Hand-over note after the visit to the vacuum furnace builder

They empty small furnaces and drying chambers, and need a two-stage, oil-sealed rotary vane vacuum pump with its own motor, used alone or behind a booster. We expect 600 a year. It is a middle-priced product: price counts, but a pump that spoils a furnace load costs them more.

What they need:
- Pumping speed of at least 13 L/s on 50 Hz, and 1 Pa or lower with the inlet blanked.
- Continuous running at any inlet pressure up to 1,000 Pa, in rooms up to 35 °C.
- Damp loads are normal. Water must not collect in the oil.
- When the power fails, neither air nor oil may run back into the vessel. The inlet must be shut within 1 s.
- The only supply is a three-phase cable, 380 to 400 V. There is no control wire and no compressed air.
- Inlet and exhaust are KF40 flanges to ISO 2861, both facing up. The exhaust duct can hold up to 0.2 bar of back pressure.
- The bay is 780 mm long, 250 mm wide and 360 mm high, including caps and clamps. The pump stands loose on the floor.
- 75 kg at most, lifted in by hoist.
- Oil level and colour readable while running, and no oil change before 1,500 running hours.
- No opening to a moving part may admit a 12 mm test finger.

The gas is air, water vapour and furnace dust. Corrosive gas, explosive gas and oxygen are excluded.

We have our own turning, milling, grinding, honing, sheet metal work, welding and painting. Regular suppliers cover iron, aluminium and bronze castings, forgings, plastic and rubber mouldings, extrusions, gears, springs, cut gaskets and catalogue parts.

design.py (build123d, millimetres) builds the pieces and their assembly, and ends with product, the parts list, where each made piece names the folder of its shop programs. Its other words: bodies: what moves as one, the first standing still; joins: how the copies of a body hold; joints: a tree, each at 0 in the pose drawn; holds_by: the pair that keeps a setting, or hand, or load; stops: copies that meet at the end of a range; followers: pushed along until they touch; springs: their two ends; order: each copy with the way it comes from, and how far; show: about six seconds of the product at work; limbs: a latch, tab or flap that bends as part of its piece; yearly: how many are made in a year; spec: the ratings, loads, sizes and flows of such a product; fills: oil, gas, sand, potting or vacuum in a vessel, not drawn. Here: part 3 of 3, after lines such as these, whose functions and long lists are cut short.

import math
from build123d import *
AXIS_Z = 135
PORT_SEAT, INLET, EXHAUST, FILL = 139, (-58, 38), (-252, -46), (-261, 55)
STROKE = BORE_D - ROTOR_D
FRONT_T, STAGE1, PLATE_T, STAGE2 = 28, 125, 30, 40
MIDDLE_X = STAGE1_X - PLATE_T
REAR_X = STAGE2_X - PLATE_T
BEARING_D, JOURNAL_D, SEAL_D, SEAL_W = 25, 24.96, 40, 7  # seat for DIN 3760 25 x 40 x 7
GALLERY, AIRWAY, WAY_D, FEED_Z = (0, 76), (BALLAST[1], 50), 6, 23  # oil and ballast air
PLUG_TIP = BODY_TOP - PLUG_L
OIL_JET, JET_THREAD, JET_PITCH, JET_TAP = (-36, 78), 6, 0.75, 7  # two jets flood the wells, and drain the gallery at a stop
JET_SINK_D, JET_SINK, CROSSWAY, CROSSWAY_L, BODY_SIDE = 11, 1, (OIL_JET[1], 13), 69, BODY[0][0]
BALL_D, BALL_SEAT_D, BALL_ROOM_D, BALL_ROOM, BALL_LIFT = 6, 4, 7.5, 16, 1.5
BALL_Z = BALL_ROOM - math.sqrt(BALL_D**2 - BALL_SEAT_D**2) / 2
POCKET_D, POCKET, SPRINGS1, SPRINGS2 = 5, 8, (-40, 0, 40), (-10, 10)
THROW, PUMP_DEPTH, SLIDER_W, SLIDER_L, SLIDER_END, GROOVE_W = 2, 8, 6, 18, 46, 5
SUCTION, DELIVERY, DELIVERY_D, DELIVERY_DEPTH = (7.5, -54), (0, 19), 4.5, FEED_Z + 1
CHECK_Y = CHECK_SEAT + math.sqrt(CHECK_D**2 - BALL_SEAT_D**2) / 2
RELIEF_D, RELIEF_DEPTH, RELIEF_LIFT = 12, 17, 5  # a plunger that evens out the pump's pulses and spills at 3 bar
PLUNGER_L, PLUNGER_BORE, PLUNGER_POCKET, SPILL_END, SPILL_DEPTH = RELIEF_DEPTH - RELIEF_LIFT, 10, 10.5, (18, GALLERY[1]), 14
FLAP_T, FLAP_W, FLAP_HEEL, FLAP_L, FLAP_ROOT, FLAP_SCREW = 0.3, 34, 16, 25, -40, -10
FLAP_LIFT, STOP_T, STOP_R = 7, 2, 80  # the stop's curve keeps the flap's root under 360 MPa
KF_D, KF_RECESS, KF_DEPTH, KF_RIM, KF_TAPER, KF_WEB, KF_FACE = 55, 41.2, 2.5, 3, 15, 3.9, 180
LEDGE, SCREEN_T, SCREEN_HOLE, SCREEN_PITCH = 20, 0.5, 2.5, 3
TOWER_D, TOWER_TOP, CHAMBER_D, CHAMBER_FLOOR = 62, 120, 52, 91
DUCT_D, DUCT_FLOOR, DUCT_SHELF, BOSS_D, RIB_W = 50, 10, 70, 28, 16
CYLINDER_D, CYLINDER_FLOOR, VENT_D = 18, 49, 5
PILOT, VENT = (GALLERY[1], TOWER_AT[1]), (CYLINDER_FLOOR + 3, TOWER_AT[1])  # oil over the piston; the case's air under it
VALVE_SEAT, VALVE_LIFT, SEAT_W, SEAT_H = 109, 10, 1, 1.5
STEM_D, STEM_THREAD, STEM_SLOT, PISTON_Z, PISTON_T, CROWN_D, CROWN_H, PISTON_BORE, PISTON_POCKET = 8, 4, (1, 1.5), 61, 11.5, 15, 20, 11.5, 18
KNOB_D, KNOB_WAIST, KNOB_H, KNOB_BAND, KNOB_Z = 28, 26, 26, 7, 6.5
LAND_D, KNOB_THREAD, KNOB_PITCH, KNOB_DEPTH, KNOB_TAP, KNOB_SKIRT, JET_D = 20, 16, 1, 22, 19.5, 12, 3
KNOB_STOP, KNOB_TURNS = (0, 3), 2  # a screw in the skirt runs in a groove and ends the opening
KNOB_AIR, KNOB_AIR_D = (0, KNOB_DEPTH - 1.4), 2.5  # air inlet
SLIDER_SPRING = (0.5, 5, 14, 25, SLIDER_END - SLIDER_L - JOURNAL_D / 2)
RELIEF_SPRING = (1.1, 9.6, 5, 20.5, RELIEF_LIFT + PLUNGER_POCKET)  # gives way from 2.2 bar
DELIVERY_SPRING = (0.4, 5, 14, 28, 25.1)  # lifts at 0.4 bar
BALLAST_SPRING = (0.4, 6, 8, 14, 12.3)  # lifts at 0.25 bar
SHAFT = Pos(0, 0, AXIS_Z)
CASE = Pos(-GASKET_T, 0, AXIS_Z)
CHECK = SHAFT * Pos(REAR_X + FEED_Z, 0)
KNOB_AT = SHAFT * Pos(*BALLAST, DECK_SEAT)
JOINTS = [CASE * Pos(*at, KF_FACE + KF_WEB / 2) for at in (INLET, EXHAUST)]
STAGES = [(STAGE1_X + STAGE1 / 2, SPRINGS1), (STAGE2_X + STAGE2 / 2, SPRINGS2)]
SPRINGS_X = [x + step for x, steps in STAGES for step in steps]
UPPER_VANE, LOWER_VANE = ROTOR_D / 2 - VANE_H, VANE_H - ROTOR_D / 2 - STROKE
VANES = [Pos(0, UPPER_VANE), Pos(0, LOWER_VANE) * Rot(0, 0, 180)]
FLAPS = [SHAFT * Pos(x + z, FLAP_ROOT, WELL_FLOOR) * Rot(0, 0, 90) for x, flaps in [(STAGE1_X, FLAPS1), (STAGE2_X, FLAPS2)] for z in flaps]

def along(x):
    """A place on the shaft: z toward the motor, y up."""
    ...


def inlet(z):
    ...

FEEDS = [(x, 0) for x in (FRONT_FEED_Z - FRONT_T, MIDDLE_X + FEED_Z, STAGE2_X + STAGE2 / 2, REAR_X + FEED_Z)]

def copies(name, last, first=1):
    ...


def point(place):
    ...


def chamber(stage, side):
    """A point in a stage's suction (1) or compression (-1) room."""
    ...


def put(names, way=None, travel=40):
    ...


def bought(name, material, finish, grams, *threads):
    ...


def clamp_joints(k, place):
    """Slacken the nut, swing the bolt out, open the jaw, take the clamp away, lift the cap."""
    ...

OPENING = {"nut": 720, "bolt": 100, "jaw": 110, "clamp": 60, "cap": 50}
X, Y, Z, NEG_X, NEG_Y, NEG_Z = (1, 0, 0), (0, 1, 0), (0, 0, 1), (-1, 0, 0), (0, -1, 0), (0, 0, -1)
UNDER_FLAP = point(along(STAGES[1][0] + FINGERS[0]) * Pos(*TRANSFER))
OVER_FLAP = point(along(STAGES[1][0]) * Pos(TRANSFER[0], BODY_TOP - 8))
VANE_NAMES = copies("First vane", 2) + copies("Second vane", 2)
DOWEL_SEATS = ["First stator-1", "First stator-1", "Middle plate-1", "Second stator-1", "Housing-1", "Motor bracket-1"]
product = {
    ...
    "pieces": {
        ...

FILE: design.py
        **{name: {"bought": size} for name, size in {
            "Motor bolt": "ISO4017 M8x25", "Cover screw": "ISO7380 M4x8", "Window screw": "ISO10642 M4x10", "Guide screw": "ISO10642 M3x8",
            "Hub screw": "ISO4026 M5x5", "Fan screw": "ISO4026 M5x8", "Stop screw": "ISO7380 M3x6",
            "Dowel": "ISO2338 6x16", "Body dowel": "ISO2338 6x12", "Guide pin": "ISO2338 3x55",
            "Valve ball": "BALL 6", "Delivery ball": "BALL 5", "Disc nut": "ISO10511 M4", "Foot nut": "ISO7040 M6"}.items()},
        "Disc washer": bought("penny washer M4, 25 x 1.5, stainless", "stainless steel 304", "stainless", 5.6),
    },
    "bodies": {
        "frame": ["Housing-1"],
        "rotor": ["First rotor-1", "Second rotor-1", "Key-1", *copies("Coupling hub", 2), "Hub screw-1", "Coupling spider-1", "Motor shaft-1",
                  "Fan-1", "Fan screw-1"],
        "vane 1": ["First vane-1"],
        "vane 2": ["First vane-2", *copies("Vane spring", 3), *copies("Guide pin", 3)],
        "vane 3": ["Second vane-1"],
        "vane 4": ["Second vane-2", *copies("Vane spring", 5, 4), *copies("Guide pin", 5, 4)],
        "slider": ["Oil slider-1"],
        "inlet valve": ["Valve piston-1", "Valve disc-1", "Disc seal-1", "Disc washer-1", "Disc nut-1"],
        "delivery ball": ["Delivery ball-1"],
        "relief plunger": ["Relief plunger-1"],
        "ballast ball": ["Valve ball-1"],
        "knob": ["Ballast knob-1", "Stop screw-1"],
        **{f"{name} {k}": members for k in (1, 2) for name, members in {
            "clamp": [f"Clamp half-{2 * k - 1}", f"Clamp link-{k}", *copies("Clamp pin", 2 * k, 2 * k - 1)], "jaw": [f"Clamp half-{2 * k}"],
            "bolt": [f"Clamp bolt-{k}"], "nut": [f"Wing nut-{k}"], "cap": [f"Port cap-{k}"]}.items()},
    },
    # Not listed: flange sealant between stators and plates and on the fibre gaskets, thread sealant on the oil plugs,
    # and threadlocker on the hub, fan, flap, guide, stop and baffle screws and the strainer
    "joins": [
        *[[dowel, seat, "press"] for k, seat in enumerate(DOWEL_SEATS, 1) for dowel in copies("Dowel", 2 * k, 2 * k - 1)],
        *[[seal, "Front plate-1", "press"] for seal in copies("Shaft seal", 2)],
        ["Body dowel-1", "Housing-1", "press"],
        ["Fan-1", "Coupling hub-2", "press"],
        ["Inlet screen-1", "Inlet port-1", "rests"],
        ["Centring ring-1", "Inlet port-1", "rests"],
        ["Centring ring-2", "Exhaust port-1", "rests"],
    ],
    "joints": [
        {"name": "shaft", "type": "hinge", "on": "frame", "moves": "rotor", "at": point(along(-FRONT_T)), "axis": NEG_X},
        *[{"name": f"vane {k + 1}", "type": "slide", "on": "rotor", "moves": f"vane {k + 1}", "at": point(along(STAGES[k // 2][0]) * VANES[k % 2]),
           "axis": (Z, NEG_Z)[k % 2], "range": ([0, STROKE], [-STROKE, 0])[k % 2]} for k in range(4)],
        {"name": "slider", "type": "slide", "on": "frame", "moves": "slider", "at": [REAR_X + PUMP_DEPTH / 2, SLIDER_L, AXIS_Z], "axis": NEG_Y,
         "range": [0, 2 * THROW]},
        {"name": "inlet valve", "type": "slide", "on": "frame", "moves": "inlet valve", "at": point(inlet(CHAMBER_FLOOR)), "axis": NEG_Z,
         "range": [0, VALVE_LIFT], "holds_by": "load"},
        {"name": "relief plunger", "type": "slide", "on": "frame", "moves": "relief plunger", "at": point(along(REAR_X + PLUNGER_L) * Pos(*GALLERY)),
         "axis": NEG_X, "range": [0, RELIEF_LIFT], "holds_by": "load"},
        # the balls have no guide or hard stop: they lift until spring and flow balance
        *[{"name": name, "type": "slide", "on": "frame", "moves": name, "at": point(along(x) * Pos(*at)), "axis": axis, "range": [0, BALL_LIFT],
           "holds_by": "load"} for name, x, at, axis in [("delivery ball", REAR_X + FEED_Z, (0, CHECK_Y), Z),
                                                         ("ballast ball", MIDDLE_X + BALL_Z, AIRWAY, NEG_X)]],
        {"name": "ballast", "type": "screw", "on": "frame", "moves": "knob", "at": point(KNOB_AT), "axis": Z, "pitch": KNOB_PITCH,
         "range": [0, 360 * KNOB_TURNS], "holds_by": ["Knob O-ring-1", "Ballast knob-1"]},
        *[joint for k, place in enumerate(JOINTS, 1) for joint in clamp_joints(k, place)],
    ],
    "limbs": [{"name": f"flap {k}", "of": f"Exhaust flap-{k}", "box": [[0, -FLAP_W, -1], [FLAP_L + 1, FLAP_W, 1]], "at": point(p * Pos(0, 0, FLAP_T)),
               "axis": X, "range": [0, FLAP_LIFT]} for k, p in enumerate(FLAPS, 1)],
    "stops": [
        {"joint": "inlet valve", "at": 0, "between": ["Disc seal-1", "Inlet port-1"]},
        {"joint": "inlet valve", "at": VALVE_LIFT, "between": ["Valve disc-1", "Valve guide-1"]},
        {"joint": "relief plunger", "at": 0, "between": ["Relief plunger-1", "Rear plate-1"]},
        {"joint": "relief plunger", "at": RELIEF_LIFT, "between": ["Relief plunger-1", "Oil pump lid-1"]},
        {"joint": "ballast", "at": 0, "between": ["Ballast knob-1", "Ballast body-1"]},
        {"joint": "ballast", "at": 360 * KNOB_TURNS, "between": ["Stop screw-1", "Ballast body-1"]},
        *[{"joint": f"flap {k}", "at": FLAP_LIFT, "between": [f"flap {k}", f"Flap stop-{k}"]} for k in (1, 2, 3)],
    ],
    "followers": [
        *[{"joint": f"vane {k + 1}", "between": [name, ("First stator-1", "Second stator-1")[k // 2]], "toward": 1} for k, name in enumerate(VANE_NAMES)],
        {"joint": "slider", "between": ["Oil slider-1", "Second rotor-1"], "toward": 1},
    ],
    "springs": [
        *[{"copy": f"Vane spring-{k}", "from": ["vane 2" if k <= 3 else "vane 4", [x, 0, AXIS_Z + LOWER_VANE - POCKET]],
           "to": ["vane 1" if k <= 3 else "vane 3", [x, 0, AXIS_Z + UPPER_VANE + POCKET]]} for k, x in enumerate(SPRINGS_X, 1)],
        {"copy": "Slider spring-1", "from": ["frame", [REAR_X + PUMP_DEPTH / 2, SLIDER_END, AXIS_Z]],
         "to": ["slider", [REAR_X + PUMP_DEPTH / 2, SLIDER_END - SLIDER_SPRING[4], AXIS_Z]]},
        {"copy": "Delivery spring-1", "from": ["frame", point(CHECK * Pos(0, 0, PLUG_TIP))],
         "to": ["delivery ball", point(CHECK * Pos(0, 0, PLUG_TIP - DELIVERY_SPRING[4]))]},
        {"copy": "Valve spring-1", "from": ["frame", point(inlet(CYLINDER_FLOOR))], "to": ["inlet valve", point(inlet(PISTON_Z + PISTON_POCKET))]},
        *[{"copy": f"{name} spring-1", "from": ["frame", point(along(x) * Pos(*at))], "to": [body, point(along(x + spring[4]) * Pos(*at))]}
          for name, body, x, at, spring in [("Relief", "relief plunger", REAR_X, GALLERY, RELIEF_SPRING),
                                            ("Ballast", "ballast ball", MIDDLE_X, AIRWAY, BALLAST_SPRING)]],
    ],
    "order": [
        put("Housing-1"), put(copies("Rail", 2), NEG_Z), put(copies("Rail screw", 4), NEG_Z, 60),
        put(["Body dowel-1", *copies("Dowel", 10, 9)], NEG_X),
        put(copies("Foot nut", 2), NEG_X, 60), put(copies("Foot nut", 4, 3), X, 60), put(copies("Foot", 4), NEG_Z),
        {"group": "first rotor", "steps": [
            put("First rotor-1"), put("First vane-2", NEG_Z), put(copies("Vane spring", 3), Z, 100), put(copies("Guide pin", 3), Z, 100),
            put("First vane-1", Z, 50)]},
        {"group": "second rotor", "steps": [
            put("Second rotor-1"), put("Second vane-2", NEG_Z), put(copies("Vane spring", 5, 4), Z, 100), put(copies("Guide pin", 5, 4), Z, 100),
            put("Second vane-1", Z, 50)]},
        {"group": "guide", "steps": [put("Valve guide-1"), put("Guide O-ring-1", NEG_Z), put("Stem O-ring-1", Z)]},
        {"group": "middle plate", "steps": [put("Middle plate-1"), put("Oil jet-1", X), put("Oil jet-2", NEG_X), put("Gallery plug-5", NEG_Y)]},
        # Each joint of the stack is clamped with foil between rotor and bore; only then are its dowel holes reamed through both pieces
        # and pinned from outside. The seals go over the keyway on a sleeve. Foil, clamps and sleeve are left out
        {"group": "pump", "steps": [
            put("First stator-1"), put("Pilot plug-1", Y),
            *[put(name, Z, 90) for name in ("Valve spring-1", "Valve piston-1", "@guide", copies("Guide screw", 2),
                                            "Valve disc-1", "Disc seal-1", "Disc washer-1", "Disc nut-1")],
            put("Front plate-1", X), put("@first rotor", NEG_X, 210), put(copies("Front screw", 3), X, 60), put(copies("Dowel", 2), X, 50),
            put("@middle plate", NEG_X), put(copies("Dowel", 4, 3), NEG_X, 50), put("Shaft seal-1", X, 50), put("Shaft seal-2", X, 50),
            put("Valve ball-1", NEG_X), put("Ballast spring-1", NEG_X),
            put("Second stator-1", NEG_X), put("@second rotor", NEG_X, 80), put(copies("Dowel", 6, 5), NEG_X, 60),
            put("Rear plate-1", NEG_X), put(copies("Stack screw", 4), NEG_X, 130), put(copies("Dowel", 8, 7), NEG_X, 50),
            *[put(name, NEG_X) for name in ("Oil slider-1", "Slider spring-1", "Relief plunger-1", "Relief spring-1", "Oil pump lid-1", "Oil strainer-1")],
            put(copies("Lid screw", 4), NEG_X), put("Delivery ball-1", Z, 50), put("Delivery spring-1", Z), put(copies("Gallery plug", 4), Z),
            put(copies("Exhaust flap", 3), Z), put(copies("Flap stop", 3), Z), put(copies("Flap screw", 6), Z),
            put("Baffle-1", Z), put(copies("Baffle screw", 4), Z),
            put("Key-1", Y), put("Coupling hub-1", X), put("Hub screw-1", Y), put("Coupling spider-1", X), put(["Body O-ring-1", "Airway O-ring-1"], X, 60)]},
        put("@pump", NEG_X, 70), put(copies("Mount screw", 4), X, 120),
        {"group": "fan", "steps": [put("Coupling hub-2"), put("Fan-1", X)]},
        {"group": "motor", "steps": [
            put(["Motor-1", "Motor shaft-1", "Motor cowl-1", "Motor terminals-1", "Motor box lid-1", "Motor gland-1"]),
            put("Motor bracket-1", NEG_X, 70), put(copies("Motor bolt", 4), NEG_X), put(copies("Dowel", 12, 11), NEG_X),
            put("Fan shroud-1", NEG_X), put("@fan", NEG_X), put("Fan screw-1", Y, 100)]},
        put("@motor", X, 80), put(copies("Bracket screw", 4), X, 60),
        {"group": "case", "steps": [
            put("Oil case-1"), *[put(name, NEG_X) for name in ("Window seal-1", "Window glass-1", "Window frame-1", "Drain ring-1", "Drain plug-1",
                                                                     "Case valve ring-1", "Case valve-1")],
            put(copies("Window screw", 2), NEG_X)]},
        put("Case gasket-1", NEG_X, 300), put("@case", NEG_X, 300), put(copies("Case screw", 6), NEG_X, 320),
        {"group": "inlet", "steps": [put("Inlet port-1"), put("Inlet gasket-1", NEG_Z), put("Inlet O-ring-1", NEG_Z)]},
        put("@inlet", Z, 50), put(copies("Inlet screw", 4), Z, 60), put("Inlet screen-1", Z),
        {"group": "exhaust", "steps": [put("Exhaust port-1"), put("Mist collector-1", NEG_Z)]},
        put("Exhaust O-ring-1", Z), put("@exhaust", Z, 60),
        put("Airway O-ring-2", Z), put("Ballast body-1", Z), put(copies("Ballast screw", 3), Z),
        *[put(name, Z) for name in ("Knob O-ring-1", "Seat O-ring-1", "Ballast knob-1", "Lifting eye-1", "Fill ring-1", "Fill plug-1")],
        put("Stop screw-1", Y, 15),
        put("Side cover-1", NEG_Y), put(copies("Cover screw", 2), NEG_Y), put("Side cover-2", Y), put(copies("Cover screw", 4, 3), Y),
        *[step for k in (1, 2) for step in (
            put([f"Centring ring-{k}", f"Centring seal-{k}"], Z), put(f"Port cap-{k}", Z),
            put([f"Clamp half-{2 * k - 1}", f"Clamp pin-{2 * k - 1}", f"Clamp link-{k}", f"Clamp bolt-{k}"], Y, 60),
            put(f"Clamp half-{2 * k}", NEG_Y), put(f"Clamp pin-{2 * k}", Z), put(f"Wing nut-{k}", NEG_Y))],
    ],
    "show": [
        *[{"move": {f"{name} {k}": value for k in (1, 2)}, "seconds": 0.4} for name, value in OPENING.items()],
        {"move": {"ballast": 540}, "seconds": 0.7},
        {"move": {"shaft": 360, "inlet valve": VALVE_LIFT, "ballast ball": 1, "delivery ball": 1, "relief plunger": 3,
                  "flap 1": 6, "flap 2": 6, "flap 3": 6}, "seconds": 1, "steady": True},
        {"move": {"shaft": 1080}, "seconds": 2, "steady": True},
        {"move": {"shaft": 1440, "ballast": 0, "ballast ball": 0, "flap 1": 0, "flap 2": 0}, "seconds": 1, "steady": True},
    ],
    "fills": [{"in": "Oil case-1", "of": "mineral oil", "litres": 1.9}],  # to mid-glass
    "spec": {
        "size": [740, 216, 325], "grams": 68000, "volts": 380, "watts": 1500, "rpm": 1400, "mbar": 0.01,
        "mates": [[name, "KF40 flange", point(CASE * Pos(*at, KF_FACE)), Z] for name, at in [("Inlet port-1", INLET), ("Exhaust port-1", EXHAUST)]],
        "vacuum": ["Inlet port-1", "First stator-1", "Second stator-1", "Front plate-1", "Middle plate-1", "Rear plate-1",
                   "First rotor-1", "Second rotor-1", *VANE_NAMES, "Inlet screen-1", "Valve disc-1", "Disc seal-1", "Valve guide-1", "Valve piston-1"],
        "flows": [  # inlet, transfer, outlet port, its flap, exhaust, gas ballast, oil to the inlet valve, front bearing and jets
            {"of": "air", "bar": 1, "bore": 25, "in": point(inlet(KF_FACE - LEDGE - 5)), "out": chamber(0, 1),
             "open": {"inlet valve": VALVE_LIFT}, "shut": {"inlet valve": 0}},
            {"of": "air", "bar": 1, "bore": 4, "in": chamber(0, -1), "out": chamber(1, 1)},
            {"of": "air", "bar": 0.3, "in": chamber(1, -1), "out": UNDER_FLAP},
            {"of": "air", "bar": 0.3, "in": UNDER_FLAP, "out": OVER_FLAP, "open": {"flap 3": FLAP_LIFT}, "shut": {"flap 3": 0}},
            {"of": "air", "bar": 0.3, "in": OVER_FLAP, "out": point(CASE * Pos(*EXHAUST, KF_FACE - 10))},
            {"of": "air", "bar": 1, "in": point(KNOB_AT * Pos(0, LAND_D / 2, KNOB_Z + KNOB_AIR[1])), "out": chamber(1, -1),
             "open": {"ballast": 360, "ballast ball": BALL_LIFT}, "shut": {"ballast": 0}},
            *[{"of": "mineral oil", "bar": 3, "in": point(along(REAR_X + PUMP_DEPTH / 2) * Pos(*DELIVERY)), "out": point(end),
               "open": {"delivery ball": BALL_LIFT}}
              for end in (inlet(PILOT[0]) * Pos(0, -BOSS_D / 2), SHAFT * Pos(*FEEDS[0], BEARING_D), along(MIDDLE_X + CROSSWAY[1]) * Pos(*OIL_JET))],
        ],
        "loads": [{"joint": "shaft", "newton_metres": 10}, {"in": "Oil case-1", "bar": 0.7}],
    },
}
